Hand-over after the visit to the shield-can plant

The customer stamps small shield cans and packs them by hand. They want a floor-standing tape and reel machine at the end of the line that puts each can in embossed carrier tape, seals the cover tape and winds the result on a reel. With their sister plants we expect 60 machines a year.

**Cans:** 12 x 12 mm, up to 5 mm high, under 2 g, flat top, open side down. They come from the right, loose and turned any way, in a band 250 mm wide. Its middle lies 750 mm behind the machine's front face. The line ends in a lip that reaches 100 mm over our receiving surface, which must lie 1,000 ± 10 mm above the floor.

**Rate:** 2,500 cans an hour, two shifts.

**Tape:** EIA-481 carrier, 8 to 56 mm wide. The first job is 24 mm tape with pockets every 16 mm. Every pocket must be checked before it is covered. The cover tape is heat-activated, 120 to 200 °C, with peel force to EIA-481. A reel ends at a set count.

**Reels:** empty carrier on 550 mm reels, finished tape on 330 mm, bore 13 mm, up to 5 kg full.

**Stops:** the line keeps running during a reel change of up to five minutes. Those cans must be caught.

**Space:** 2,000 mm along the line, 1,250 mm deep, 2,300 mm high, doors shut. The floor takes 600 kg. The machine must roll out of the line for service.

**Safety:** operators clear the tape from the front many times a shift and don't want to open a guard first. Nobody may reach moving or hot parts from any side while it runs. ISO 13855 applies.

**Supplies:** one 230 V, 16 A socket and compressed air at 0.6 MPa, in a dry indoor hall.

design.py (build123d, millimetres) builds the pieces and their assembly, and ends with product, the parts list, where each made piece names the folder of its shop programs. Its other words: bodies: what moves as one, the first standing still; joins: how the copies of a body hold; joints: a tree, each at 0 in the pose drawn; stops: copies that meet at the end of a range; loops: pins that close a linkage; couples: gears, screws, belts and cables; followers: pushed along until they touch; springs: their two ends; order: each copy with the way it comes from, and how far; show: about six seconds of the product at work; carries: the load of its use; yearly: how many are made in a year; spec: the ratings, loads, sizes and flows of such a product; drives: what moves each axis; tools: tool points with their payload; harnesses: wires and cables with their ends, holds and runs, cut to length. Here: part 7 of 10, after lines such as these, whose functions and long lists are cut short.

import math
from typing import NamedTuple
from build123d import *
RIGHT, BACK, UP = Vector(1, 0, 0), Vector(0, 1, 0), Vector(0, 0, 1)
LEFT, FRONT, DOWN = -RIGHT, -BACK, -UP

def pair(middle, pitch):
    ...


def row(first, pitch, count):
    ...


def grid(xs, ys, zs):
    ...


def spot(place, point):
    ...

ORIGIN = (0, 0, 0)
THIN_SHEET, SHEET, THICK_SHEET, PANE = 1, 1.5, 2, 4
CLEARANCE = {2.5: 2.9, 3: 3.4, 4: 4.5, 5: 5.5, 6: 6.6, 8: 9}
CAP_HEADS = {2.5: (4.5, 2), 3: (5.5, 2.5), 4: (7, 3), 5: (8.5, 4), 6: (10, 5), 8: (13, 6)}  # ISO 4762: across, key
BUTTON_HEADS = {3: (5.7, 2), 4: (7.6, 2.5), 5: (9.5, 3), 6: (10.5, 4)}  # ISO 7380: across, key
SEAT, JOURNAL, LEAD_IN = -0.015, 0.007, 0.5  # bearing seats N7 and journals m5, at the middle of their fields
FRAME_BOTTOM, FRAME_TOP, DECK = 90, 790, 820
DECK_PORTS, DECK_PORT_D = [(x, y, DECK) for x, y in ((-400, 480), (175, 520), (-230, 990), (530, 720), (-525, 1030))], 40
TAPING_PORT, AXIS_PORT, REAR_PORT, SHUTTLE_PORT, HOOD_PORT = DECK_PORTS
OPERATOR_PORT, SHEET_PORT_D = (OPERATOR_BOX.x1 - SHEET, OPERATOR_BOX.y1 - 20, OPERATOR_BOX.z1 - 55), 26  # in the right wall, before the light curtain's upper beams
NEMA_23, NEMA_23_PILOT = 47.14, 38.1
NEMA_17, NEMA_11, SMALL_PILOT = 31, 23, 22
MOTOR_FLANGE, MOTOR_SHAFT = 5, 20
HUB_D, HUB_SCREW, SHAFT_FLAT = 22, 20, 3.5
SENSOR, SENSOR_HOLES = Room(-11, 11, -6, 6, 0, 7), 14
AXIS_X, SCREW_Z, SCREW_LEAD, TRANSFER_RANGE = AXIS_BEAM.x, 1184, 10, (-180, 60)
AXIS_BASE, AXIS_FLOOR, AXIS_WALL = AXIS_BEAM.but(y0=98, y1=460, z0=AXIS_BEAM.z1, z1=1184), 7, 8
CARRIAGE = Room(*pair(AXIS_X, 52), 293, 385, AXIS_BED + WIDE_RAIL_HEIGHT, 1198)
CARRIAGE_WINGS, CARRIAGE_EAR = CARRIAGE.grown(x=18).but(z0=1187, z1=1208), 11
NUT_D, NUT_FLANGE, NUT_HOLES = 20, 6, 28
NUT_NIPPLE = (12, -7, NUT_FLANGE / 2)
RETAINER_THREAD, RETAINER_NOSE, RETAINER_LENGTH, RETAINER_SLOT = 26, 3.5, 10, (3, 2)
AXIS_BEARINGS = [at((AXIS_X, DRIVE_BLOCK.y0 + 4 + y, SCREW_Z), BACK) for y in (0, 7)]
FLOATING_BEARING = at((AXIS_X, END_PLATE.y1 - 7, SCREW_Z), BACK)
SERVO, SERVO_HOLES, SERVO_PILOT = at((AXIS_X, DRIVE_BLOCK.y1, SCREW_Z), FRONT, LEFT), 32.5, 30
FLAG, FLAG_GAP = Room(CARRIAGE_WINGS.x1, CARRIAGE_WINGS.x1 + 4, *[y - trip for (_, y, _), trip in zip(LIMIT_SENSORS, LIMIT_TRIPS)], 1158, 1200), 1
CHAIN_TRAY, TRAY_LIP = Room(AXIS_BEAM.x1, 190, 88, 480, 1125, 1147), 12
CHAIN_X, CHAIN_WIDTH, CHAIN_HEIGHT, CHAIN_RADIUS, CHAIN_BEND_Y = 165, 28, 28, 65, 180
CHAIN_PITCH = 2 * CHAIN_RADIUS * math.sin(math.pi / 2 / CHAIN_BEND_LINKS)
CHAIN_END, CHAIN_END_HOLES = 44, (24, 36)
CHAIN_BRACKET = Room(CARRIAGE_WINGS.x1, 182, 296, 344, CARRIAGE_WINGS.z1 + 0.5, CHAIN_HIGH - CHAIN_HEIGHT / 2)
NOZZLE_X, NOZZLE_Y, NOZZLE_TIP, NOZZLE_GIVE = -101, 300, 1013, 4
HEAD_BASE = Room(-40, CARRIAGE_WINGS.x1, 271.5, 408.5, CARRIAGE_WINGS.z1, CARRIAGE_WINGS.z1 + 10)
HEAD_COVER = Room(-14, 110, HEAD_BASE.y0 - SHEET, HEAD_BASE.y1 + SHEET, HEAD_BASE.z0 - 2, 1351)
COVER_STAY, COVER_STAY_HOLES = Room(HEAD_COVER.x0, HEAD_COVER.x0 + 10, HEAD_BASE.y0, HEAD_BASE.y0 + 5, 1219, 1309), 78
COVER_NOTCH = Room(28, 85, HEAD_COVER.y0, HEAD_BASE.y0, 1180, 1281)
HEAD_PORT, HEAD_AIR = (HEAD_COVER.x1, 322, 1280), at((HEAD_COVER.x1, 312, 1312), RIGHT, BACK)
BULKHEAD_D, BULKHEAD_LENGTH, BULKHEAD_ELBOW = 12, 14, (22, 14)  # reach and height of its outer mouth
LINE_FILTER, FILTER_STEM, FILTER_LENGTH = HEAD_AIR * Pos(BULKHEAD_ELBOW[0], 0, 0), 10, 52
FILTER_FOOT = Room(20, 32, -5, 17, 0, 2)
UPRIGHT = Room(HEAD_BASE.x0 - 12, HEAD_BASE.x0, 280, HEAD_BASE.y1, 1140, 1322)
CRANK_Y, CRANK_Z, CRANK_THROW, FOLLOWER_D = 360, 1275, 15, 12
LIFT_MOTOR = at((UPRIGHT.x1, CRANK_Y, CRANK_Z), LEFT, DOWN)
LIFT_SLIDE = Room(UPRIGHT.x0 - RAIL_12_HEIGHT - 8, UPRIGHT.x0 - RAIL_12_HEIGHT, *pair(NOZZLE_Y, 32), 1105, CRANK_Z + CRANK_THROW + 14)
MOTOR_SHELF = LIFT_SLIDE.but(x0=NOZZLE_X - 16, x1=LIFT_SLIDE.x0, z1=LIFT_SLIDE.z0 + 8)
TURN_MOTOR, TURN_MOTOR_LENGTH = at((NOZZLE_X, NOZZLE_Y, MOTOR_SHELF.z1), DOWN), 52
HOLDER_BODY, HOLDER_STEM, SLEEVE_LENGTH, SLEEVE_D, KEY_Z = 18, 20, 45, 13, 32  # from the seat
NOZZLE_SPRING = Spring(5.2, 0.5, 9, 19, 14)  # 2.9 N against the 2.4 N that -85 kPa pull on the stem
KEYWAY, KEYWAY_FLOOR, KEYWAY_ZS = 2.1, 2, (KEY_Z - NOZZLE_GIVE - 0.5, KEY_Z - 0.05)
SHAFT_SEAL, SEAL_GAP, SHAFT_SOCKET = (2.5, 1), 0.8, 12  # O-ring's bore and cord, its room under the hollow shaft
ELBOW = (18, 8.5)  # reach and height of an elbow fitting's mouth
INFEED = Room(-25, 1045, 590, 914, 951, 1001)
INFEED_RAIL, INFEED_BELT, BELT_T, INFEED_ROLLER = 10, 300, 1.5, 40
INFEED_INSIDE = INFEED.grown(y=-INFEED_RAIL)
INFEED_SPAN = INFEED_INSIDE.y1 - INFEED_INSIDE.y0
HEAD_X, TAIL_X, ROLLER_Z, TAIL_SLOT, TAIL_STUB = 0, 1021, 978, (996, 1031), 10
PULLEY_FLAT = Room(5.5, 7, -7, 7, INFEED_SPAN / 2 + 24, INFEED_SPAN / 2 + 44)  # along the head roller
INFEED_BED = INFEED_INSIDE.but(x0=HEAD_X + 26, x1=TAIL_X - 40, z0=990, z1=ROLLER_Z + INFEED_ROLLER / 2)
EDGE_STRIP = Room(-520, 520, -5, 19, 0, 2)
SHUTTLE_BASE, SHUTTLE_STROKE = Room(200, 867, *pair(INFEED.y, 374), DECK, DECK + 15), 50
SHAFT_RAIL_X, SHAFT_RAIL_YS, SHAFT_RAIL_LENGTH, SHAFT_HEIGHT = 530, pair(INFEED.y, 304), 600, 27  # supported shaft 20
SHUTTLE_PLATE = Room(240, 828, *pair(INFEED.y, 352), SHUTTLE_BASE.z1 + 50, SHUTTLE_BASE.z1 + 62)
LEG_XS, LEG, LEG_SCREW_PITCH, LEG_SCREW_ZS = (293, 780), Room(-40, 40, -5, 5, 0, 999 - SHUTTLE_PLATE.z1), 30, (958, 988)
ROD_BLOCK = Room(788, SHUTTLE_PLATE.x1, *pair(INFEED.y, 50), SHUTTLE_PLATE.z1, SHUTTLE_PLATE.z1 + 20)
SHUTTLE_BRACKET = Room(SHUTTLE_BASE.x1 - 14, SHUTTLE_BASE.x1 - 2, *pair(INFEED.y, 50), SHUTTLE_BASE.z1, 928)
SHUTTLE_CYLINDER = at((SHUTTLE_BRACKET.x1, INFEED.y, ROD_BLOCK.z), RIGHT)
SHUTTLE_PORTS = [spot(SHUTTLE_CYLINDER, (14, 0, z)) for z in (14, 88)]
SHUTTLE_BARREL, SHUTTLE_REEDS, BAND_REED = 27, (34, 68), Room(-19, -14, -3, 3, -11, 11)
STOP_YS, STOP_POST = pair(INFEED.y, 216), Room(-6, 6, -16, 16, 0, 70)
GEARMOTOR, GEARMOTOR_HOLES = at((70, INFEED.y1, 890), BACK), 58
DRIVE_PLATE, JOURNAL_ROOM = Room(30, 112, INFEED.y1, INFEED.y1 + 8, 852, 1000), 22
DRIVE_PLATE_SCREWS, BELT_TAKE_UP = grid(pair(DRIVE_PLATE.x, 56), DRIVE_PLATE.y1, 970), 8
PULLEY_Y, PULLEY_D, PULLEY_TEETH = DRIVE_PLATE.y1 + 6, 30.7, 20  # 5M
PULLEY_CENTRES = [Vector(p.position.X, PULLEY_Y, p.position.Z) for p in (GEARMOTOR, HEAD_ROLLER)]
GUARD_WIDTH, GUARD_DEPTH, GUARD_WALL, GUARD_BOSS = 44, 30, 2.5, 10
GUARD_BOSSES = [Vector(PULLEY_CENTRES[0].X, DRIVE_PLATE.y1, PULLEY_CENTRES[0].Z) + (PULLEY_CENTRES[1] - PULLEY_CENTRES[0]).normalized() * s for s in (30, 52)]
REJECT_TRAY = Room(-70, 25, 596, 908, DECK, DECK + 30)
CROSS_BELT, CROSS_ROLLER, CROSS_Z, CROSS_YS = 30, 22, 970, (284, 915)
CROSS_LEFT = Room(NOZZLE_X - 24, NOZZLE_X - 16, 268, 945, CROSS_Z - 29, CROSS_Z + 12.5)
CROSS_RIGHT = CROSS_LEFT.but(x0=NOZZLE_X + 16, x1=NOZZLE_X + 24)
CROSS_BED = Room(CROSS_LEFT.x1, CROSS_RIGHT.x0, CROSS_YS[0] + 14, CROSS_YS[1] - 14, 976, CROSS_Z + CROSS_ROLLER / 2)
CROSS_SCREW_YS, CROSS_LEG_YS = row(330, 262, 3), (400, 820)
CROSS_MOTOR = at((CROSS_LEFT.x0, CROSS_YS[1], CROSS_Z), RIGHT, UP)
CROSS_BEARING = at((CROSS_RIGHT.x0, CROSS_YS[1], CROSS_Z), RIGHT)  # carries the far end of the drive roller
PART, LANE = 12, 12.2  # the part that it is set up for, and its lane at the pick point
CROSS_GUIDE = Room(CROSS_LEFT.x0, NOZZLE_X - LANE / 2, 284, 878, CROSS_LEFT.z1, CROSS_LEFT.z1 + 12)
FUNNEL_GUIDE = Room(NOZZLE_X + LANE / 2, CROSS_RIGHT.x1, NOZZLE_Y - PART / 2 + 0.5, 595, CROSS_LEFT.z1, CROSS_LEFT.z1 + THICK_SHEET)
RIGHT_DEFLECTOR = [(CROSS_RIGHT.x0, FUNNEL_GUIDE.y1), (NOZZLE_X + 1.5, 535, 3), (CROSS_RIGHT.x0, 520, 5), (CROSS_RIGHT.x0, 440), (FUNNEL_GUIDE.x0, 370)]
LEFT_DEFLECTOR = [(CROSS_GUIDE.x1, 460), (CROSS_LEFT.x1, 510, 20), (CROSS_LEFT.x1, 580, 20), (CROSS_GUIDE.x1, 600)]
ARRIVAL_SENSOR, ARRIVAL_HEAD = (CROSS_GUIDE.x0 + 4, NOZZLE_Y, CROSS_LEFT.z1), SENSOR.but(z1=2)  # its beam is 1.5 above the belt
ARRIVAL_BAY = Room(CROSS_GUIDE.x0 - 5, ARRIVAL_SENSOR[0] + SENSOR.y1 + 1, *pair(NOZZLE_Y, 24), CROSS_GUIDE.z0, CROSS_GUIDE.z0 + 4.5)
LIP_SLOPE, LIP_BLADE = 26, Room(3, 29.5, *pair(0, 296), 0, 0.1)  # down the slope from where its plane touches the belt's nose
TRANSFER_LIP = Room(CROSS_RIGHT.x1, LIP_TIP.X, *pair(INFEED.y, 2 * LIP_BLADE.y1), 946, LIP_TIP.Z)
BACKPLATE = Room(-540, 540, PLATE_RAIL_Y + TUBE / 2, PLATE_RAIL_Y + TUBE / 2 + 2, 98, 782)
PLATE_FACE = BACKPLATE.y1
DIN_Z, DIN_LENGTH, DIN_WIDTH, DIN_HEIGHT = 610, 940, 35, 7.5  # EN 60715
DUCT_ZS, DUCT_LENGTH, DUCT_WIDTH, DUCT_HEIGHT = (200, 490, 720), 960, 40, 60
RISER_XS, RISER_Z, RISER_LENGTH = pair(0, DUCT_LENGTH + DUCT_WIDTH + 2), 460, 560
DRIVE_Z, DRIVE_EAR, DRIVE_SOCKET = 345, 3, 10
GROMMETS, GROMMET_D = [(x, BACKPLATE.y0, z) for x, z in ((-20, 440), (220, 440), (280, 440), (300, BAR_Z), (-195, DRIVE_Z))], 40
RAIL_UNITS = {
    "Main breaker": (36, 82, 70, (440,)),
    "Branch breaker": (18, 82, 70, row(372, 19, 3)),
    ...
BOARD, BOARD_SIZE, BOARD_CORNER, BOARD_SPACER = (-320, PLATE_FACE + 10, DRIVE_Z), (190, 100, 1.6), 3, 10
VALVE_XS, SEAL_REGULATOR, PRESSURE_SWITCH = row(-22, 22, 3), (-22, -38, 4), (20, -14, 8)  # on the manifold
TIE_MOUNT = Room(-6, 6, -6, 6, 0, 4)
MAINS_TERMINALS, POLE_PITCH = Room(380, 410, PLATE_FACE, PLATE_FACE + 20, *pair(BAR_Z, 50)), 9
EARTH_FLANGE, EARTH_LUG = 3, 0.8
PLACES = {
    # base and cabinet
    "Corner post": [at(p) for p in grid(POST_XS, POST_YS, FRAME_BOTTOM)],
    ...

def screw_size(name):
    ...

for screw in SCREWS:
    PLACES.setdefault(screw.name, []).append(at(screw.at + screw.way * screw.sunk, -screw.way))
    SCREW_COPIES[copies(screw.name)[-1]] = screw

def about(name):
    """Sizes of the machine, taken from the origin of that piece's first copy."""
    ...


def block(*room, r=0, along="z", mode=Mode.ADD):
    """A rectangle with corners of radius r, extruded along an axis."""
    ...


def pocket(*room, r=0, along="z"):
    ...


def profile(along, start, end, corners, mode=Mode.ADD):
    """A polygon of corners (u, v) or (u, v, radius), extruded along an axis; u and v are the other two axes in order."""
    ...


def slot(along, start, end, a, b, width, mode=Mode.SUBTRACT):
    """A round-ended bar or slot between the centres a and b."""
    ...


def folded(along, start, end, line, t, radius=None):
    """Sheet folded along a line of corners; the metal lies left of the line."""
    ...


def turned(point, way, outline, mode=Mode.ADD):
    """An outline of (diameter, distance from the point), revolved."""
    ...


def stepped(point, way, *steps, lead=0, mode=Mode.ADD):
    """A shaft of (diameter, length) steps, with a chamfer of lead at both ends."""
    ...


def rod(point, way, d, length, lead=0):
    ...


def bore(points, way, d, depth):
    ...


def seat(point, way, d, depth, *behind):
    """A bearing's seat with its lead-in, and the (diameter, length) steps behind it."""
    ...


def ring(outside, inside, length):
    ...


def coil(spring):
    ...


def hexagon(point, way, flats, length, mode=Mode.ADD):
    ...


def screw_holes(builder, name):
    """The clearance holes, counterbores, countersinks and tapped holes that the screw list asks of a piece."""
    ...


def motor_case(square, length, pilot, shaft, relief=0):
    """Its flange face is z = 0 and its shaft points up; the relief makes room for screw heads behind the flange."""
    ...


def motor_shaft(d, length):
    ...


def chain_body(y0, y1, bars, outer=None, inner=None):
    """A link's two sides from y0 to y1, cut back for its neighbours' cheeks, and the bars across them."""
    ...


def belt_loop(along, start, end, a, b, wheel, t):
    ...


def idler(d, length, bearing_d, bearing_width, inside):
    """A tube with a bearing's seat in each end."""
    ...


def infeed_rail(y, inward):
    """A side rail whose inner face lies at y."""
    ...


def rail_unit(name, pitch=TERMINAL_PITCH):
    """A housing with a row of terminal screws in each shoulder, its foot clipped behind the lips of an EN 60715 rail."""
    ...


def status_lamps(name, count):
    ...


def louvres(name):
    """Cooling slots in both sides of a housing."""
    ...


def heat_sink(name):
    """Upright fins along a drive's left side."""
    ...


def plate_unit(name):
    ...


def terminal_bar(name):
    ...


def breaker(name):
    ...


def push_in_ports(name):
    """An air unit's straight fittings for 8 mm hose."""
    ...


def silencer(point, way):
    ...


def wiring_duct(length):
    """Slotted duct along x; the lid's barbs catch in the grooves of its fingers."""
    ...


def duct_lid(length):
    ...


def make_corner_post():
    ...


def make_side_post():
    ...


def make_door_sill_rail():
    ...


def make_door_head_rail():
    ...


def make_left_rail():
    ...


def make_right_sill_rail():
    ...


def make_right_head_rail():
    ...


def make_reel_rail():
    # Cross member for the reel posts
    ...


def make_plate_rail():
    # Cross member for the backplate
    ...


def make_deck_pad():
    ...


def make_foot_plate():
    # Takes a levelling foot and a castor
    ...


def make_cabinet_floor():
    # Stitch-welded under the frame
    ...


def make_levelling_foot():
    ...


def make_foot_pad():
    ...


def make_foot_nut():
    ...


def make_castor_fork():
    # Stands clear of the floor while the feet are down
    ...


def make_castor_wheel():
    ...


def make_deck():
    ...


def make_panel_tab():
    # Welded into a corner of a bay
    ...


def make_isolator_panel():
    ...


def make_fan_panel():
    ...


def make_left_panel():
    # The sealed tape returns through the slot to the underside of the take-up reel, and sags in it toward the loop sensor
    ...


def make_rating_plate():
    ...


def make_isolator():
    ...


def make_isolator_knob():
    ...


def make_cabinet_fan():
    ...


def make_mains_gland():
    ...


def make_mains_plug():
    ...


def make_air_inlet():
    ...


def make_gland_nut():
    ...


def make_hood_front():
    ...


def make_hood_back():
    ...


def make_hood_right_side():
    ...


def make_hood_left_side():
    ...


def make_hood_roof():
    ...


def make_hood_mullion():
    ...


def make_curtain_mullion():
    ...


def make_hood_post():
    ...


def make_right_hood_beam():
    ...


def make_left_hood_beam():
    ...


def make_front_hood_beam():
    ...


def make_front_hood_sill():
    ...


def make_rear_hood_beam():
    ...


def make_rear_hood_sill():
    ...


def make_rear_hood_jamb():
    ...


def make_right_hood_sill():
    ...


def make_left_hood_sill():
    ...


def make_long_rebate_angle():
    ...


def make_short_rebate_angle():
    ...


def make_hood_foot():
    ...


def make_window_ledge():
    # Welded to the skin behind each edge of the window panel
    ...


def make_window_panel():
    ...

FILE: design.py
def make_ball_screw():
    with BuildPart() as part:
        thread = AXIS_BEARINGS[0].position.Y - FLOATING_BEARING.position.Y - 6
        stepped((0, 0, -1), UP, (6, 7), (10, thread), (8, 38), lead=0.4)
        pocket(-5, -SHAFT_FLAT, -5, 5, thread + 33, thread + 44)
    return part.part


def make_ball_nut():
    with BuildPart() as part:
        rod(ORIGIN, DOWN, NUT_D - 0.04, 30)
        block(-18, 18, *pair(0, NUT_D + 1), 0, NUT_FLANGE, r=6)
        stepped(NUT_NIPPLE, RIGHT, (5, 9), (2.5, 1.5), (4, 2.5), lead=0.6)  # the grease nipple faces the slot under the cover
        bore((0, 0, -30), UP, 10.06, 30 + NUT_FLANGE)
        screw_holes(part, "Ball nut")
    return part.part


def make_bearing_626_outer():
    with BuildPart() as part:
        ring(19, 10.3, 6)
    return part.part


def make_bearing_626_inner():
    with BuildPart() as part:
        ring(10.2, 6, 6)
    return part.part


def make_bearing_retainer():
    # Its nose clamps the fixed bearings' outer rings; a tube key turns it by the slot
    with BuildPart() as part:
        d, nose, length, (wide, deep) = RETAINER_THREAD, RETAINER_NOSE, RETAINER_LENGTH, RETAINER_SLOT
        turned(ORIGIN, UP, [(21, 0), (21.6, 0.3), (21.6, nose), (d - 1.4, nose), (d, nose + 0.7), (d, length - 0.7), (d - 1.4, length)])
        bore(ORIGIN, UP, 18, length)
        pocket(*pair(0, d), *pair(0, wide), length - deep, length)
    return part.part


def make_screw_lock_nut():
    with BuildPart() as part:
        ring(12.4, 8, 6.5)
    return part.part


def make_servo_motor():
    with BuildPart() as part:
        motor_case(40, 76, SERVO_PILOT, 8, relief=7.5)
        screw_holes(part, "Servo motor")
    return part.part


def make_servo_shaft():
    with BuildPart() as part:
        motor_shaft(8, MOTOR_SHAFT)
    return part.part


def make_carriage():
    # Its wings leave the axis under the cover
    with BuildPart() as part:
        with about("Carriage"):
            c, w = CARRIAGE, CARRIAGE_WINGS
            side = [(c.x1, c.z0), (c.x1, w.z0), (w.x1, w.z0), (w.x1, w.z1), (w.x1 - CARRIAGE_EAR, w.z1), (w.x1 - CARRIAGE_EAR, c.z1)]
            profile("y", c.y0, c.y1, side + [(2 * AXIS_X - x, z) for x, z in reversed(side)])
            stepped((AXIS_X, c.y1, SCREW_Z), FRONT, (NUT_D, 32), (13, c.y1 - c.y0), mode=Mode.SUBTRACT)
        screw_holes(part, "Carriage")
    return part.part


def make_axis_buffer():
    with BuildPart() as part:
        stepped((0, 0, -6), UP, (4, 6), (8, 15))
    return part.part


def make_limit_sensor():
    with BuildPart() as part:
        block(SENSOR, r=1.5)
        screw_holes(part, "Limit sensor")
    return part.part


def make_limit_flag():
    # Covers each sensor's face from its trip point to the buffer
    with BuildPart() as part:
        with about("Limit flag"):
            block(FLAG)
            pocket(FLAG.but(x1=AXIS_BASE.x1 + SENSOR.z1 + FLAG_GAP, z1=CARRIAGE_WINGS.z0))
        screw_holes(part, "Limit flag")
    return part.part


def make_chain_tray():
    with BuildPart() as part:
        with about("Chain tray"):
            t = CHAIN_TRAY
            folded("y", t.y0, t.y1, [(t.x0, t.z1), (t.x0, t.z0), (t.x1, t.z0), (t.x1, t.z0 + TRAY_LIP)], SHEET)
        screw_holes(part, "Chain tray")
    return part.part


def make_chain_fixed_end():
    with BuildPart() as part:
        chain_body(9, CHAIN_END, [(16, CHAIN_END, -CHAIN_HEIGHT / 2, 3 - CHAIN_HEIGHT / 2)], inner=0)
        screw_holes(part, "Chain fixed end")
    return part.part


def make_chain_link():
    with BuildPart() as part:
        bars = [(*pair(CHAIN_PITCH / 2, 16), z, z + 3) for z in (-CHAIN_HEIGHT / 2, CHAIN_HEIGHT / 2 - 3)]
        chain_body(9, CHAIN_PITCH - 9, bars, outer=0, inner=CHAIN_PITCH)
    return part.part


def make_chain_moving_end():
    with BuildPart() as part:
        chain_body(9, CHAIN_END, [(16, CHAIN_END, -CHAIN_HEIGHT / 2, 3 - CHAIN_HEIGHT / 2)], outer=0)
        screw_holes(part, "Chain moving end")
    return part.part


def make_chain_bracket():
    with BuildPart() as part:
        with about("Chain bracket"):
            b = CHAIN_BRACKET
            folded("y", b.y0, b.y1, [(b.x1, b.z1), (b.x0, b.z1), (b.x0, b.z0)], THICK_SHEET)
        screw_holes(part, "Chain bracket")
    return part.part


# ---------------------------------------------------------------- pieces: head


def make_head_base():
    with BuildPart() as part:
        with about("Head base"):
            block(HEAD_BASE)
        screw_holes(part, "Head base")
    return part.part


def make_head_upright():
    with BuildPart() as part:
        with about("Head upright"):
            u = UPRIGHT
            profile("x", u.x0, u.x1, [(u.y0, u.z0, 4), (u.y0 + 40, u.z0, 4), (u.y0 + 40, HEAD_BASE.z0 - 4, 10), (u.y1, HEAD_BASE.z0 - 4, 4), (u.y1, u.z1, 8), (u.y0, u.z1, 8)])
            bore(LIFT_MOTOR.position, LEFT, SMALL_PILOT, u.x1 - u.x0)
        screw_holes(part, "Head upright")
    return part.part


def make_head_cover():
    with BuildPart() as part:
        with about("Head cover"):
            c, relief = HEAD_COVER, 2 * SHEET + 0.5
            folded("x", c.x0, c.x1 - relief, [(c.y1, c.z0), (c.y1, c.z1), (c.y0, c.z1), (c.y0, c.z0)], SHEET)
            folded("y", c.y0 + relief, c.y1 - relief, [(c.x1, HEAD_BASE.z1 + 1), (c.x1, c.z1), (c.x, c.z1)], SHEET)
            for y in (c.y0, c.y1 - SHEET):
                block(c.x, c.x1, y, y + SHEET, c.z0, c.z1 - relief)
            pocket(COVER_NOTCH, r=8, along="y")
            bore(HEAD_PORT, LEFT, SHEET_PORT_D, SHEET)
            bore(HEAD_AIR.position, LEFT, BULKHEAD_D + 0.5, SHEET)
        screw_holes(part, "Head cover")
    return part.part


def make_cover_stay():
    # Stiffens the head cover's free front edge
    with BuildPart() as part:
        with about("Cover stay"):
            block(COVER_STAY)
        screw_holes(part, "Cover stay")
    return part.part


def make_lift_motor():
    with BuildPart() as part:
        motor_case(42, 92, SMALL_PILOT, 5)
        screw_holes(part, "Lift motor")
    return part.part


def make_lift_motor_shaft():
    with BuildPart() as part:
        motor_shaft(5, 24)
    return part.part


def make_lift_crank():
    with BuildPart() as part:
        ring(44, 5, 10)
        bore((-CRANK_THROW, 0, 0), UP, 4, 10)
        screw_holes(part, "Lift crank")
    return part.part


def make_follower_stud():
    with BuildPart() as part:
        stepped((0, 0, -9), UP, (4, 9), (8, 1), (6, 8), (8, 1))
    return part.part


def make_follower_roller():
    with BuildPart() as part:
        ring(FOLLOWER_D, 6, 8)
    return part.part


def make_lift_slide():
    # The crank's follower runs in its slot
    with BuildPart() as part:
        with about("Lift slide"):
            s, yoke_end = LIFT_SLIDE, CRANK_Y + 2 * CRANK_THROW
            profile("x", s.x0, s.x1, [(s.y0, s.z0), (s.y1, s.z0), (s.y1, s.z1 - 28, 14), (yoke_end, s.z1 - 28, 8), (yoke_end, s.z1, 8), (s.y0, s.z1, 8)])
            slot("x", s.x0, s.x1, *[(y, CRANK_Z + CRANK_THROW) for y in pair(CRANK_Y, 2 * CRANK_THROW + 2)], FOLLOWER_D + 0.05)
        screw_holes(part, "Lift slide")
    return part.part


def make_motor_shelf():
    with BuildPart() as part:
        with about("Motor shelf"):
            block(MOTOR_SHELF)
            bore(TURN_MOTOR.position, DOWN, SMALL_PILOT, 8)
        screw_holes(part, "Motor shelf")
    return part.part


def make_turn_motor():
    with BuildPart() as part:
        motor_case(28, TURN_MOTOR_LENGTH, SMALL_PILOT, 5)
        bore(ORIGIN, DOWN, 5.06, TURN_MOTOR_LENGTH)
        screw_holes(part, "Turn motor")
    return part.part


def make_turn_motor_shaft():
    with BuildPart() as part:
        rod((0, 0, 22), DOWN, 5, TURN_MOTOR_LENGTH + 32, lead=0.3)
        pocket(2.2, 3, -3, 3, 10, 19)
        bore((0, 0, 22), DOWN, 2.5, TURN_MOTOR_LENGTH + 32)
    return part.part


def make_rotary_union():
    with BuildPart() as part:
        block(-11, 11, -11, 11, 0, 34, r=3)
        stepped(ORIGIN, UP, (5.06, 11), (2.5, 18), (5, 5), mode=Mode.SUBTRACT)
    return part.part


def make_elbow_fitting():
    with BuildPart() as part:
        stepped((0, 0, -4), UP, (5, 4), (8, 3), (10, 11))
        rod((0, 0, ELBOW[1]), RIGHT, 9, ELBOW[0])
        bore((0, 0, -4), UP, 2.5, 14)
        stepped((0, 0, ELBOW[1]), RIGHT, (2, 6), (4, ELBOW[0]), mode=Mode.SUBTRACT)
    return part.part


def make_nozzle_sleeve():
    with BuildPart() as part:
        rod(ORIGIN, UP, SLEEVE_D, SLEEVE_LENGTH, lead=0.5)
        stepped(ORIGIN, UP, (6, HOLDER_STEM - NOZZLE_GIVE + NOZZLE_SPRING.fitted), (2.5, 3 - SEAL_GAP), (5, SHAFT_SOCKET + SEAL_GAP), mode=Mode.SUBTRACT)
        bore((0, 0, KEY_Z - HOLDER_BODY - NOZZLE_GIVE), RIGHT, 3, SLEEVE_D)
        screw_holes(part, "Nozzle sleeve")
    return part.part


def make_shaft_seal():
    # Seals the vacuum between the hollow shaft's end and the sleeve
    with BuildPart() as part:
        Torus(sum(SHAFT_SEAL) / 2, SHAFT_SEAL[1] / 2)
    return part.part


def make_nozzle_spring():
    with BuildPart() as part:
        coil(NOZZLE_SPRING)
    return part.part


def make_nozzle_holder():
    # Socket 7.15 for nozzles with a 7 shank; the keyway stops it turning and falling
    with BuildPart() as part:
        stepped(ORIGIN, UP, (22, 12), (10, HOLDER_BODY - 12), (5.96, HOLDER_STEM), lead=0.3)
        stepped(ORIGIN, UP, (7.15, 7.5), (2.5, HOLDER_BODY), (2, HOLDER_STEM), mode=Mode.SUBTRACT)
        slot("x", KEYWAY_FLOOR, 3, *[(0, z) for z in KEYWAY_ZS], KEYWAY)
        bore((0, 0, 3.5), RIGHT, 4, 11)
    return part.part


def make_key_screw():
    with BuildPart() as part:
        stepped(ORIGIN, DOWN, (3, 3), (2, 1))
        hexagon(ORIGIN, DOWN, 1.5, 1.5, Mode.SUBTRACT)
    return part.part


def make_ball_plunger():
    with BuildPart() as part:
        turned(ORIGIN, DOWN, [(4, 0), (4, 7.3), (2.4, 7.3), (0.8, 8.25)])
    return part.part


def make_nozzle():
    # Shank 7.0 x 7 with ball groove 5.5 and step 10
    with BuildPart() as part:
        turned(ORIGIN, UP, [(4, -23), (5, -20), (5, -5), (10, -3), (10, 0), (7, 0), (6.6, 0.3), (6.6, 0.8), (7, 1.1), (7, 2.3), (5.5, 3), (5.5, 4), (7, 4.7), (7, 6.3), (6, 7)])
        stepped((0, 0, -23), UP, (2, 14), (2.5, 16), mode=Mode.SUBTRACT)
    return part.part


def make_vacuum_ejector():
    with BuildPart() as part:
        block(-42, 42, -8, 8, 0, 4)
        block(-32, 32, -8, 8, 4, 30, r=2)
        block(-32, 0, -7.5, 7.5, 30, 62, r=2)
        screw_holes(part, "Vacuum ejector")
    return part.part


def make_bulkhead_elbow():
    with BuildPart() as part:
        reach, height = BULKHEAD_ELBOW
        stepped((0, 0, -BULKHEAD_LENGTH), UP, (10, 4), (BULKHEAD_D, BULKHEAD_LENGTH + height + 3), lead=1)
        hexagon(ORIGIN, UP, 17, 4)
        rod((0, 0, height), RIGHT, 11, reach, lead=0.5)
        bore((0, 0, -BULKHEAD_LENGTH), UP, 4.5, BULKHEAD_LENGTH + height + 3)
        stepped((0, 0, height), RIGHT, (4, reach - FILTER_STEM), (6, FILTER_STEM), mode=Mode.SUBTRACT)
    return part.part


def make_bulkhead_nut():
    with BuildPart() as part:
        hexagon(ORIGIN, UP, 17, 4)
        bore(ORIGIN, UP, BULKHEAD_D, 4)
    return part.part


def make_line_filter():
    # Keeps dirt out of the ejector's jet
    with BuildPart() as part:
        axis = (-FILTER_STEM, 0, BULKHEAD_ELBOW[1])
        stepped(axis, RIGHT, (6, FILTER_STEM + 3), (16, 7), (14, FILTER_LENGTH - 25), (16, 7), (11, 8), lead=0.5)
        block(FILTER_FOOT, r=2)
        block(FILTER_FOOT.grown(x=-2).but(y1=-FILTER_FOOT.y0, z1=BULKHEAD_ELBOW[1]))
        bore(axis, RIGHT, 4, FILTER_STEM + FILTER_LENGTH)
        screw_holes(part, "Line filter")
    return part.part


# ---------------------------------------------------------------- pieces: infeed conveyor


def make_shuttle_base():
    with BuildPart() as part:
        with about("Shuttle base"):
            block(SHUTTLE_BASE, r=3)
            bore(SHUTTLE_PORT, UP, DECK_PORT_D, SHUTTLE_BASE.z1 - DECK)
        screw_holes(part, "Shuttle base")
    return part.part


def make_shaft_rail():
    with BuildPart() as part:
        side = [(22.5, 0), (22.5, 5), (9.5, 5), (4, 19)]
        profile("x", *pair(0, SHAFT_RAIL_LENGTH), side + [(-y, z) for y, z in reversed(side)])
        rod((-SHAFT_RAIL_LENGTH / 2, 0, SHAFT_HEIGHT), RIGHT, 20, SHAFT_RAIL_LENGTH)
        screw_holes(part, "Shaft rail")
    return part.part


def make_shaft_block():
    with BuildPart() as part:
        block(-25, 25, -24, 24, -16, 23)
        bore((-25, 0, 0), RIGHT, 20.06, 50)
        profile("x", -25, 25, [(-11, -16), (11, -16), (5, -6), (-5, -6)], Mode.SUBTRACT)
        for way in (FRONT, BACK):
            bore(way * 24 + UP * 5, -way, 5, 2)
        screw_holes(part, "Shaft block")
    return part.part


def make_shuttle_plate():
    with BuildPart() as part:
        with about("Shuttle plate"):
            block(SHUTTLE_PLATE, r=3)
        screw_holes(part, "Shuttle plate")
    return part.part


def make_conveyor_leg():
    with BuildPart() as part:
        block(LEG)
        screw_holes(part, "Conveyor leg")
    return part.part


def make_infeed_front_rail():
    with BuildPart() as part:
        with about("Infeed front rail"):
            infeed_rail(INFEED_INSIDE.y0, BACK)
        screw_holes(part, "Infeed front rail")
    return part.part


def make_infeed_rear_rail():
    with BuildPart() as part:
        with about("Infeed rear rail"):
            infeed_rail(INFEED_INSIDE.y1, FRONT)
        screw_holes(part, "Infeed rear rail")
    return part.part


def make_infeed_bed():
    with BuildPart() as part:
        with about("Infeed bed"):
            block(INFEED_BED)
        screw_holes(part, "Infeed bed")
    return part.part


def make_edge_strip():
    with BuildPart() as part:
        block(EDGE_STRIP, r=2)
        screw_holes(part, "Edge strip")
    return part.part


def make_head_roller():
    # Its shoulders and those of the rails locate the two bearings against each other
    with BuildPart() as part:
        journal = 12 + JOURNAL
        stepped((0, 0, -INFEED_SPAN / 2 - 9), UP, (journal, 9), (16, INFEED_SPAN), (journal, 9), (11.98, 35), lead=LEAD_IN)
        rod((0, 0, 1 - INFEED_SPAN / 2), UP, INFEED_ROLLER, INFEED_SPAN - 2, lead=0.5)
        pocket(PULLEY_FLAT)
    return part.part


def make_tail_roller():
    with BuildPart() as part:
        idler(INFEED_ROLLER, INFEED_SPAN - 2, 28, 8, 24)
    return part.part


def make_tail_axle():
    # Its stubs slide in the rails' slots, where a screw through each tensions and tracks the belt
    with BuildPart() as part:
        stub, journal = (TAIL_STUB - 0.05, INFEED_RAIL + 2), (12 + JOURNAL, 9)
        stepped((0, 0, -INFEED_SPAN / 2 - stub[1]), UP, stub, journal, (16, INFEED_SPAN - 18), journal, stub, lead=0.8)
        screw_holes(part, "Tail axle")
    return part.part


def make_bearing_6001_outer():
    with BuildPart() as part:
        ring(28, 17.2, 8)
    return part.part


def make_bearing_6001_inner():
    with BuildPart() as part:
        ring(17.1, 12, 8)
    return part.part


def make_infeed_belt():
    with BuildPart() as part:
        with about("Infeed belt"):
            belt_loop("y", *pair(INFEED.y, INFEED_BELT), (HEAD_X, ROLLER_Z), (TAIL_X, ROLLER_Z), INFEED_ROLLER, BELT_T)
    return part.part


def make_drive_plate():
    # Its slots tension the toothed belt, and its nose closes the back of the guard
    with BuildPart() as part:
        with about("Drive plate"):
            x0, x1, y0, y1, z0, z1 = DRIVE_PLATE
            profile("y", y0, y1, [(x, z, 5) for x, z in ((x0, z0), (x1, z0), (x1, z1), (INFEED.x0, z1), (INFEED.x0, INFEED.z0))])
            bore(GEARMOTOR.position, BACK, 30, y1 - y0)
            bore((HEAD_X, y0, ROLLER_Z), BACK, JOURNAL_ROOM, y1 - y0)
            for x, _, z in DRIVE_PLATE_SCREWS:
                slot("y", y0, y1, *[(x, end) for end in pair(z, BELT_TAKE_UP)], CLEARANCE[5] + 0.1)
        screw_holes(part, "Drive plate")
    return part.part


def make_gearmotor():
    with BuildPart() as part:
        motor_case(70, 124, 30, 12)
        screw_holes(part, "Gearmotor")
    return part.part


def make_gearmotor_shaft():
    with BuildPart() as part:
        motor_shaft(12, 34)
    return part.part

def make_belt_pulley():
    with BuildPart() as part:
        stepped(ORIGIN, UP, (36, 1), (PULLEY_D, 10), (36, 1), (24, 8))
        with Locations((0, 0, 6)), PolarLocations(PULLEY_D / 2 - 0.6, PULLEY_TEETH):
            Cylinder(1.55, 10, mode=Mode.SUBTRACT)
        bore(ORIGIN, UP, 12, 20)
        screw_holes(part, "Belt pulley")
    return part.part


def make_toothed_belt():
    with BuildPart() as part:
        with about("Toothed belt"):
            belt_loop("y", *pair(PULLEY_Y + 6, 9), *[(c.X, c.Z) for c in PULLEY_CENTRES], PULLEY_D, 1.7)
    return part.part


def make_belt_guard():
    # Closes round both pulleys; its bosses stand between the belt's runs
    with BuildPart() as part:
        with about("Belt guard"):
            ends, rim = [(c.X, c.Z) for c in PULLEY_CENTRES], DRIVE_PLATE.y1
            slot("y", rim, rim + GUARD_DEPTH, *ends, GUARD_WIDTH, Mode.ADD)
            slot("y", rim, rim + GUARD_DEPTH - GUARD_WALL, *ends, GUARD_WIDTH - 2 * GUARD_WALL)
            for boss in GUARD_BOSSES:
                rod(boss, BACK, GUARD_BOSS, GUARD_DEPTH)
        screw_holes(part, "Belt guard")
    return part.part


def make_rod_block():
    with BuildPart() as part:
        with about("Rod block"):
            block(ROD_BLOCK)
            bore((ROD_BLOCK.x1, ROD_BLOCK.y, ROD_BLOCK.z), LEFT, 8, 19)
        screw_holes(part, "Rod block")
    return part.part


def make_shuttle_cylinder_bracket():
    with BuildPart() as part:
        with about("Shuttle cylinder bracket"):
            b = SHUTTLE_BRACKET
            profile("x", b.x0, b.x1, [(b.y0, b.z0), (b.y1, b.z0), (b.y1, b.z1, 8), (b.y0, b.z1, 8)])
            bore(SHUTTLE_CYLINDER.position, LEFT, 22, b.x1 - b.x0)
        screw_holes(part, "Shuttle cylinder bracket")
    return part.part


def make_shuttle_cylinder():
    with BuildPart() as part:
        stepped((0, 0, -14), UP, (22, 14), (32, 22), (SHUTTLE_BARREL, 58), (32, 18), lead=1)
        pocket(14, 17, -16, 16, 0, 98)
        stepped((0, 0, -14), UP, (10.06, 36), (25, SHUTTLE_STROKE + 8), mode=Mode.SUBTRACT)
        bore([spot(SHUTTLE_CYLINDER.inverse(), p) for p in SHUTTLE_PORTS], LEFT, 5, 4.5)
    return part.part


def make_shuttle_cylinder_rod():
    with BuildPart() as part:
        stepped((0, 0, -14), UP, (8, 14), (10, SHUTTLE_BRACKET.x1 - ROD_BLOCK.x1 + 22 + SHUTTLE_STROKE), (24.94, 8))
    return part.part


def make_shuttle_cylinder_switch():
    # On a band round the barrel
    with BuildPart() as part:
        rod((0, 0, -4), UP, SHUTTLE_BARREL + 2, 8)
        block(BAND_REED, r=1)
        bore((0, 0, -4), UP, SHUTTLE_BARREL, 8)
    return part.part


def make_stop_post():
    with BuildPart() as part:
        block(STOP_POST)
        bore((STOP_POST.x0, 0, SHUTTLE_PLATE.z - SHUTTLE_BASE.z1), RIGHT, 8, 12)
        screw_holes(part, "Stop post")
    return part.part


def make_stop_bolt():
    with BuildPart() as part:
        rod(ORIGIN, DOWN, 8, 35)
        hexagon(ORIGIN, UP, 13, 5.3)
    return part.part


def make_stop_nut():
    with BuildPart() as part:
        hexagon(ORIGIN, UP, 13, 6.8)
        bore(ORIGIN, UP, 8, 6.8)
    return part.part


def make_reject_tray():
    with BuildPart() as part:
        with about("Reject tray"):
            t, relief = REJECT_TRAY, 2.5
            folded("y", t.y0 + relief, t.y1 - relief, [(t.x0, t.z1), (t.x0, t.z0), (t.x1, t.z0), (t.x1, t.z1)], THIN_SHEET)
            folded("x", t.x0 + relief, t.x1 - relief, [(t.y0, t.z1), (t.y0, t.z0), (t.y1, t.z0), (t.y1, t.z1)], THIN_SHEET)
    return part.part


# ---------------------------------------------------------------- pieces: cross conveyor


def make_cross_left_plate():
    with BuildPart() as part:
        with about("Cross left plate"):
            p, ear = CROSS_LEFT, CROSS_YS[1] - 30
            profile("x", p.x0, p.x1, [(p.y0, p.z0, 4), (p.y1, p.z0, 4), (p.y1, CROSS_Z + 29, 4), (ear, CROSS_Z + 29, 4), (ear, p.z1, 4), (p.y0, p.z1, 4)])
            bore(CROSS_MOTOR.position, RIGHT, NEMA_23_PILOT, 8)
            slot("x", p.x0, p.x1, *[(y, CROSS_Z) for y in pair(CROSS_YS[0] - 2, 8)], 3.5)
        screw_holes(part, "Cross left plate")
    return part.part


def make_cross_right_plate():
    with BuildPart() as part:
        with about("Cross right plate"):
            block(CROSS_RIGHT, r=4, along="x")
            seat(CROSS_BEARING.position, RIGHT, 16, 5.5, (13, 2.5))
            slot("x", CROSS_RIGHT.x0, CROSS_RIGHT.x1, *[(y, CROSS_Z) for y in pair(CROSS_YS[0] - 2, 8)], 3.5)
        screw_holes(part, "Cross right plate")
    return part.part


def make_cross_bed():
    with BuildPart() as part:
        with about("Cross bed"):
            block(CROSS_BED)
        screw_holes(part, "Cross bed")
    return part.part


def make_cross_leg():
    with BuildPart() as part:
        with about("Cross leg"):
            x0, x1, top = CROSS_BED.x0, CROSS_BED.x1, CROSS_LEFT.z0 + 14
            profile("y", *pair(CROSS_LEG_YS[0], 25), [(x0 - 44, DECK), (x1, DECK), (x1, top), (x0, top), (x0, DECK + 10, 5), (x0 - 44, DECK + 10)])
        screw_holes(part, "Cross leg")
    return part.part


def make_cross_drive_roller():
    # On the motor's shaft at one end, in a bearing at the other
    with BuildPart() as part:
        stepped((0, 0, -CROSS_BELT / 2), UP, (CROSS_ROLLER, CROSS_BELT), (7, 1), (5 + JOURNAL, 5.5), lead=0.3)
        bore((0, 0, -CROSS_BELT / 2), UP, 8, 14)
        screw_holes(part, "Cross drive roller")
    return part.part


def make_cross_idler():
    with BuildPart() as part:
        idler(CROSS_ROLLER, CROSS_BELT, 16, 5, 13)
    return part.part


def make_idler_axle():
    with BuildPart() as part:
        stepped((0, 0, -16), UP, (5 + JOURNAL, 6), (7, CROSS_BELT - 10), (5 + JOURNAL, 6), lead=0.2)
        screw_holes(part, "Idler axle")
    return part.part


def make_bearing_625_outer():
    with BuildPart() as part:
        ring(16, 8.6, 5)
    return part.part


def make_bearing_625_inner():
    with BuildPart() as part:
        ring(8.5, 5, 5)
    return part.part


def make_cross_belt():
    with BuildPart() as part:
        with about("Cross belt"):
            belt_loop("x", *pair(NOZZLE_X, CROSS_BELT), *[(y, CROSS_Z) for y in CROSS_YS], CROSS_ROLLER, 1)
    return part.part


def make_cross_guide():
    # Its hooked end stops the part under the nozzle, where the arrival sensor looks through it
    with BuildPart() as part:
        with about("Cross guide"):
            g, stop = CROSS_GUIDE, NOZZLE_Y - PART / 2
            profile("z", g.z0, g.z1, [(g.x0, g.y0), (CROSS_RIGHT.x1, g.y0), (CROSS_RIGHT.x1, stop), (g.x1, stop), *LEFT_DEFLECTOR, (g.x1, g.y1), (g.x0, g.y1)])
            bore((g.x1, stop, g.z0), UP, 4, g.z1 - g.z0)
            pocket(ARRIVAL_BAY, r=2.5)
            pocket(g.x0, g.x1, *pair(NOZZLE_Y + 0.5, 5), g.z0, ARRIVAL_BAY.z1)
        screw_holes(part, "Cross guide")
    return part.part


def make_funnel_guide():
    # Brings the parts into one lane
    with BuildPart() as part:
        with about("Funnel guide"):
            g = FUNNEL_GUIDE
            profile("z", g.z0, g.z1, [(g.x0, g.y0), (g.x1, g.y0), (g.x1, g.y1), *RIGHT_DEFLECTOR])
        screw_holes(part, "Funnel guide")
    return part.part


def make_transfer_lip():
    with BuildPart() as part:
        with about("Transfer lip"):
            lip = TRANSFER_LIP
            folded("y", lip.y0, lip.y1, [(lip.x1, lip.z1), (lip.x0, lip.z1 - (lip.x1 - lip.x0) * math.tan(math.radians(LIP_SLOPE))), (lip.x0, lip.z0)], THIN_SHEET)
        screw_holes(part, "Transfer lip")
    return part.part


def make_lip_blade():
    # A shim: one slope from 0.1 off the infeed belt to the edge of the cross belt
    with BuildPart() as part:
        block(LIP_BLADE, r=1)
    return part.part


def make_arrival_sensor():
    with BuildPart() as part:
        block(ARRIVAL_HEAD, r=1.5)
        screw_holes(part, "Arrival sensor")
    return part.part


# ---------------------------------------------------------------- pieces: controls and air


def make_backplate():
    with BuildPart() as part:
        with about("Backplate"):
            block(BACKPLATE, r=5, along="y")
            bore([spacer.position for spacer in PLACES["Board spacer"]], FRONT, 3, BACKPLATE.y1 - BACKPLATE.y0)
            bore(GROMMETS, BACK, GROMMET_D, BACKPLATE.y1 - BACKPLATE.y0)
        screw_holes(part, "Backplate")
    return part.part


def make_grommet():
    with BuildPart() as part:
        stepped((0, 0, -3), UP, (GROMMET_D + 4, 3), (GROMMET_D, 2), (GROMMET_D + 4, 3), lead=1)
        bore((0, 0, -3), UP, GROMMET_D - 8, 8)
    return part.part


def make_mounting_rail():
    with BuildPart() as part:
        side = [(0, 13.5), (DIN_HEIGHT - 1, 13.5), (DIN_HEIGHT - 1, DIN_WIDTH / 2), (DIN_HEIGHT, DIN_WIDTH / 2), (DIN_HEIGHT, 12.5), (1, 12.5)]
        profile("x", *pair(0, DIN_LENGTH), side + [(y, -z) for y, z in reversed(side)])
        screw_holes(part, "Mounting rail")
    return part.part


def make_wiring_duct():
    with BuildPart() as part:
        wiring_duct(DUCT_LENGTH)
        screw_holes(part, "Wiring duct")
    return part.part


def make_riser_duct():
    # Its fingers are broken out where the level ducts meet it
    with BuildPart() as part:
        wiring_duct(RISER_LENGTH)
        for z in DUCT_ZS:
            pocket(*pair(RISER_Z - z, DUCT_WIDTH - 8), 6, DUCT_HEIGHT, *pair(0, DUCT_WIDTH))
        screw_holes(part, "Riser duct")
    return part.part


def make_duct_lid():
    with BuildPart() as part:
        duct_lid(DUCT_LENGTH)
    return part.part


def make_riser_lid():
    with BuildPart() as part:
        duct_lid(RISER_LENGTH)
    return part.part


def make_main_breaker():
    with BuildPart() as part:
        breaker("Main breaker")
    return part.part


def make_branch_breaker():
    with BuildPart() as part:
        breaker("Branch breaker")
    return part.part


def make_contactor():
    with BuildPart() as part:
        rail_unit("Contactor", 9)
        pocket(-6, 6, *pair(RAIL_UNITS["Contactor"][2], 4), -4, 4)
    return part.part


def make_safety_relay():
    with BuildPart() as part:
        rail_unit("Safety relay")
        status_lamps("Safety relay", 3)
    return part.part


def make_power_supply():
    with BuildPart() as part:
        rail_unit("Power supply", 7.5)
        status_lamps("Power supply", 1)
        louvres("Power supply")
    return part.part


def make_fuse_module():
    with BuildPart() as part:
        rail_unit("Fuse module")
        status_lamps("Fuse module", 4)
    return part.part


def make_controller():
    with BuildPart() as part:
        rail_unit("Controller")
        status_lamps("Controller", 16)
        louvres("Controller")
    return part.part


def make_temperature_module():
    with BuildPart() as part:
        rail_unit("Temperature module")
        status_lamps("Temperature module", 4)
    return part.part


def make_heater_relay():
    with BuildPart() as part:
        rail_unit("Heater relay", 10)
        status_lamps("Heater relay", 1)
        louvres("Heater relay")
    return part.part


def make_fibre_amplifier():
    with BuildPart() as part:
        rail_unit("Fibre amplifier")
    return part.part


def make_terminal_strip():
    with BuildPart() as part:
        rail_unit("Terminal strip")
    return part.part


def make_servo_drive():
    with BuildPart() as part:
        plate_unit("Servo drive")
        heat_sink("Servo drive")
        screw_holes(part, "Servo drive")
    return part.part


def make_mains_filter():
    with BuildPart() as part:
        plate_unit("Mains filter")
        screw_holes(part, "Mains filter")
    return part.part


def make_belt_speed_controller():
    with BuildPart() as part:
        plate_unit("Belt speed controller")
        screw_holes(part, "Belt speed controller")
    return part.part


def make_stepper_drive():
    with BuildPart() as part:
        plate_unit("Stepper drive")
        heat_sink("Stepper drive")
        screw_holes(part, "Stepper drive")
    return part.part


def make_interface_board():
    # Fans the controller's inputs and outputs out to sensors, valves and lamps
    with BuildPart() as part:
        block(*pair(0, BOARD_SIZE[0]), *pair(0, BOARD_SIZE[1]), 0, BOARD_SIZE[2], r=BOARD_CORNER)
        screw_holes(part, "Interface board")
    return part.part


def make_board_spacer():
    with BuildPart() as part:
        hexagon(ORIGIN, UP, 5.5, BOARD_SPACER)
        rod(ORIGIN, DOWN, 3, 5)
        screw_holes(part, "Board spacer")
    return part.part


def make_filter_regulator():
    with BuildPart() as part:
        block(-32, 32, -DRIVE_EAR, 0, 8, 24)
        block(-20, 20, -52, -DRIVE_EAR, -20, 20, r=3)
        stepped((0, -30, -95), UP, (10, 10), (34, 65), (30, 85), lead=2)
        rod((0, -52, 0), FRONT, 40, 18, lead=1)
        push_in_ports("Filter regulator")
        screw_holes(part, "Filter regulator")
    return part.part


def make_dump_valve():
    with BuildPart() as part:
        block(-32, 32, -DRIVE_EAR, 0, 8, 24)
        block(-20, 20, -50, -DRIVE_EAR, -25, 25, r=3)
        block(-11, 11, -42, -14, 25, 60, r=2)
        push_in_ports("Dump valve")
        silencer((0, -38, -25), DOWN)
        screw_holes(part, "Dump valve")
    return part.part


def make_valve_manifold():
    with BuildPart() as part:
        block(-54, 54, -DRIVE_EAR, 0, -8, 8)
        block(-42, 42, -24, -DRIVE_EAR, -60, 8)
        for x in VALVE_XS:
            block(*pair(x, 18), -52, -24, -60, 4, r=2)
            block(*pair(x, 16), -50, -27, -90, -60, r=2)
        bore([SEAL_REGULATOR, PRESSURE_SWITCH], DOWN, 5, 4.5)
        push_in_ports("Valve manifold")
        for z in (-22, -46):
            silencer((42, -14, z), RIGHT)
        screw_holes(part, "Valve manifold")
    return part.part


def make_seal_regulator():
    # Sets the force of the seal cylinder
    with BuildPart() as part:
        rod(ORIGIN, DOWN, 5, 4)
        block(-9, 9, -9, 9, 0, 22, r=2)
        stepped((0, 0, 22), UP, (8, 3), (14, 8), lead=1)
        stepped((0, -9, 13), FRONT, (8, 4), (23, 10), lead=0.8)
        bore((0, -23, 13), BACK, 19, 1)
    return part.part


def make_pressure_switch():
    # Tells the controller that the air is on
    with BuildPart() as part:
        rod(ORIGIN, DOWN, 5, 4)
        hexagon(ORIGIN, UP, 12, 5)
        block(-6.5, 6.5, -6.5, 6.5, 5, 30, r=1.5)
    return part.part


# ---------------------------------------------------------------- pieces: cable ways


def make_tie_mount():
    with BuildPart() as part:
        block(TIE_MOUNT.but(z1=1), r=1)
        block(TIE_MOUNT.grown(x=-2, y=-3))
        pocket(-2, 2, TIE_MOUNT.y0, TIE_MOUNT.y1, 1, 2.8)
    return part.part


def make_port_bush():
    # Lines a cable port of the deck
    with BuildPart() as part:
        stepped((0, 0, 2), DOWN, (DECK_PORT_D + 6, 2), (DECK_PORT_D, 22), lead=0.5)
        bore((0, 0, 2), DOWN, DECK_PORT_D - 3, 24)
    return part.part


def make_sheet_grommet():
    with BuildPart() as part:
        stepped((0, 0, -1.5), UP, (SHEET_PORT_D + 3, 1.5), (SHEET_PORT_D, SHEET), (SHEET_PORT_D + 3, 1.5), lead=0.5)
        bore((0, 0, -1.5), UP, SHEET_PORT_D - 3, SHEET + 3)
    return part.part


def make_mains_terminals():
    with BuildPart() as part:
        with about("Mains terminals"):
            block(MAINS_TERMINALS.but(y1=PLATE_FACE + DRIVE_EAR), r=2, along="y")
            block(MAINS_TERMINALS.grown(z=-10))
            bore(grid(pair(MAINS_TERMINALS.x, 14), MAINS_TERMINALS.y1, row(MAINS_TERMINALS.z - POLE_PITCH, POLE_PITCH, 3)), FRONT, 6, 4)
        screw_holes(part, "Mains terminals")
    return part.part


def make_earth_bar():
    with BuildPart() as part:
        terminal_bar("Earth bar")
        screw_holes(part, "Earth bar")
    return part.part


def make_neutral_block():
    with BuildPart() as part:
        terminal_bar("Neutral block")
        screw_holes(part, "Neutral block")
    return part.part


def make_earth_stud():
    # Its flange stays free of paint
    with BuildPart() as part:
        stepped(ORIGIN, UP, (14, EARTH_FLANGE), (5, 12), lead=0.4)
    return part.part


def make_earth_nut():
    with BuildPart() as part:
        hexagon(ORIGIN, UP, 8, 4.7)
        bore(ORIGIN, UP, 5, 4.7)
    return part.part


# ---------------------------------------------------------------- pieces: screws


def make_screw(name):
    kind, (d, length) = name.split()[0], screw_size(name)
    tip = [(0.77 * d, -length), (d, 0.12 * d - length)]
    with BuildPart() as part:
        if kind == "Cap":
            (across, key), top = CAP_HEADS[d], d
            turned(ORIGIN, UP, [*tip, (d, 0), (across, 0), (across, 0.9 * d), (0.9 * across, top)])
        elif kind in ("Button", "Panel"):
            (across, key), top = BUTTON_HEADS[d], 0.55 * d
            turned(ORIGIN, UP, [*tip, (d, 0), (across, 0), (across, 0.08 * d), (0.9 * across, 0.22 * d), (0.72 * across, 0.41 * d), (0.46 * across, top)])
        elif kind == "Countersunk":
            key, top = BUTTON_HEADS[d][1], 0
            turned(ORIGIN, UP, [*tip, (d, -0.62 * d), (2.24 * d, top)])
        else:
            key, top = d / 2, 0
            turned(ORIGIN, UP, [*tip, (d, top)])
        hexagon((0, 0, top), DOWN, key, (0.55 if kind in ("Cap", "Set") else 0.35) * d, Mode.SUBTRACT)
    return part.part


def placed(name, piece):
    return [place * piece for place in PLACES[name]]


if __name__ == "__main__":
    assembly = Compound(children=[
        *placed("Corner post", make_corner_post()),  # Corner post
        *placed("Side post", make_side_post()),  # Side post
        *placed("Door sill rail", make_door_sill_rail()),  # Door sill rail
        *placed("Door head rail", make_door_head_rail()),  # Door head rail
        *placed("Left rail", make_left_rail()),  # Left rail
        *placed("Right sill rail", make_right_sill_rail()),  # Right sill rail
        *placed("Right head rail", make_right_head_rail()),  # Right head rail
        *placed("Reel rail", make_reel_rail()),  # Reel rail
        *placed("Plate rail", make_plate_rail()),  # Plate rail
        *placed("Deck pad", make_deck_pad()),  # Deck pad
        *placed("Foot plate", make_foot_plate()),  # Foot plate
        *placed("Cabinet floor", make_cabinet_floor()),  # Cabinet floor
        *placed("Levelling foot", make_levelling_foot()),  # Levelling foot
        *placed("Foot pad", make_foot_pad()),  # Foot pad
        *placed("Foot nut", make_foot_nut()),  # Foot nut
        *placed("Castor fork", make_castor_fork()),  # Castor fork
        *placed("Castor wheel", make_castor_wheel()),  # Castor wheel
        *placed("Deck", make_deck()),  # Deck
        *placed("Panel tab", make_panel_tab()),  # Panel tab
        *placed("Isolator panel", make_isolator_panel()),  # Isolator panel
        *placed("Fan panel", make_fan_panel()),  # Fan panel
        *placed("Left panel", make_left_panel()),  # Left panel
        *placed("Rating plate", make_rating_plate()),  # Rating plate
        *placed("Isolator", make_isolator()),  # Isolator
        *placed("Isolator knob", make_isolator_knob()),  # Isolator knob
        *placed("Cabinet fan", make_cabinet_fan()),  # Cabinet fan
        *placed("Mains gland", make_mains_gland()),  # Mains gland
        *placed("Mains plug", make_mains_plug()),  # Mains plug
        *placed("Air inlet", make_air_inlet()),  # Air inlet
        *placed("Gland nut", make_gland_nut()),  # Gland nut
        *placed("Hood front", make_hood_front()),  # Hood front
        *placed("Hood back", make_hood_back()),  # Hood back
        *placed("Hood right side", make_hood_right_side()),  # Hood right side
        *placed("Hood left side", make_hood_left_side()),  # Hood left side
        *placed("Hood roof", make_hood_roof()),  # Hood roof
        *placed("Hood mullion", make_hood_mullion()),  # Hood mullion
        *placed("Curtain mullion", make_curtain_mullion()),  # Curtain mullion
        *placed("Hood post", make_hood_post()),  # Hood post
        *placed("Right hood beam", make_right_hood_beam()),  # Right hood beam
        *placed("Left hood beam", make_left_hood_beam()),  # Left hood beam
        *placed("Front hood beam", make_front_hood_beam()),  # Front hood beam
        *placed("Front hood sill", make_front_hood_sill()),  # Front hood sill
        *placed("Rear hood beam", make_rear_hood_beam()),  # Rear hood beam
        *placed("Rear hood sill", make_rear_hood_sill()),  # Rear hood sill
        *placed("Rear hood jamb", make_rear_hood_jamb()),  # Rear hood jamb
        *placed("Right hood sill", make_right_hood_sill()),  # Right hood sill
        *placed("Left hood sill", make_left_hood_sill()),  # Left hood sill
        *placed("Long rebate angle", make_long_rebate_angle()),  # Long rebate angle
        *placed("Short rebate angle", make_short_rebate_angle()),  # Short rebate angle
        *placed("Hood foot", make_hood_foot()),  # Hood foot
        *placed("Window ledge", make_window_ledge()),  # Window ledge
        *placed("Window panel", make_window_panel()),  # Window panel
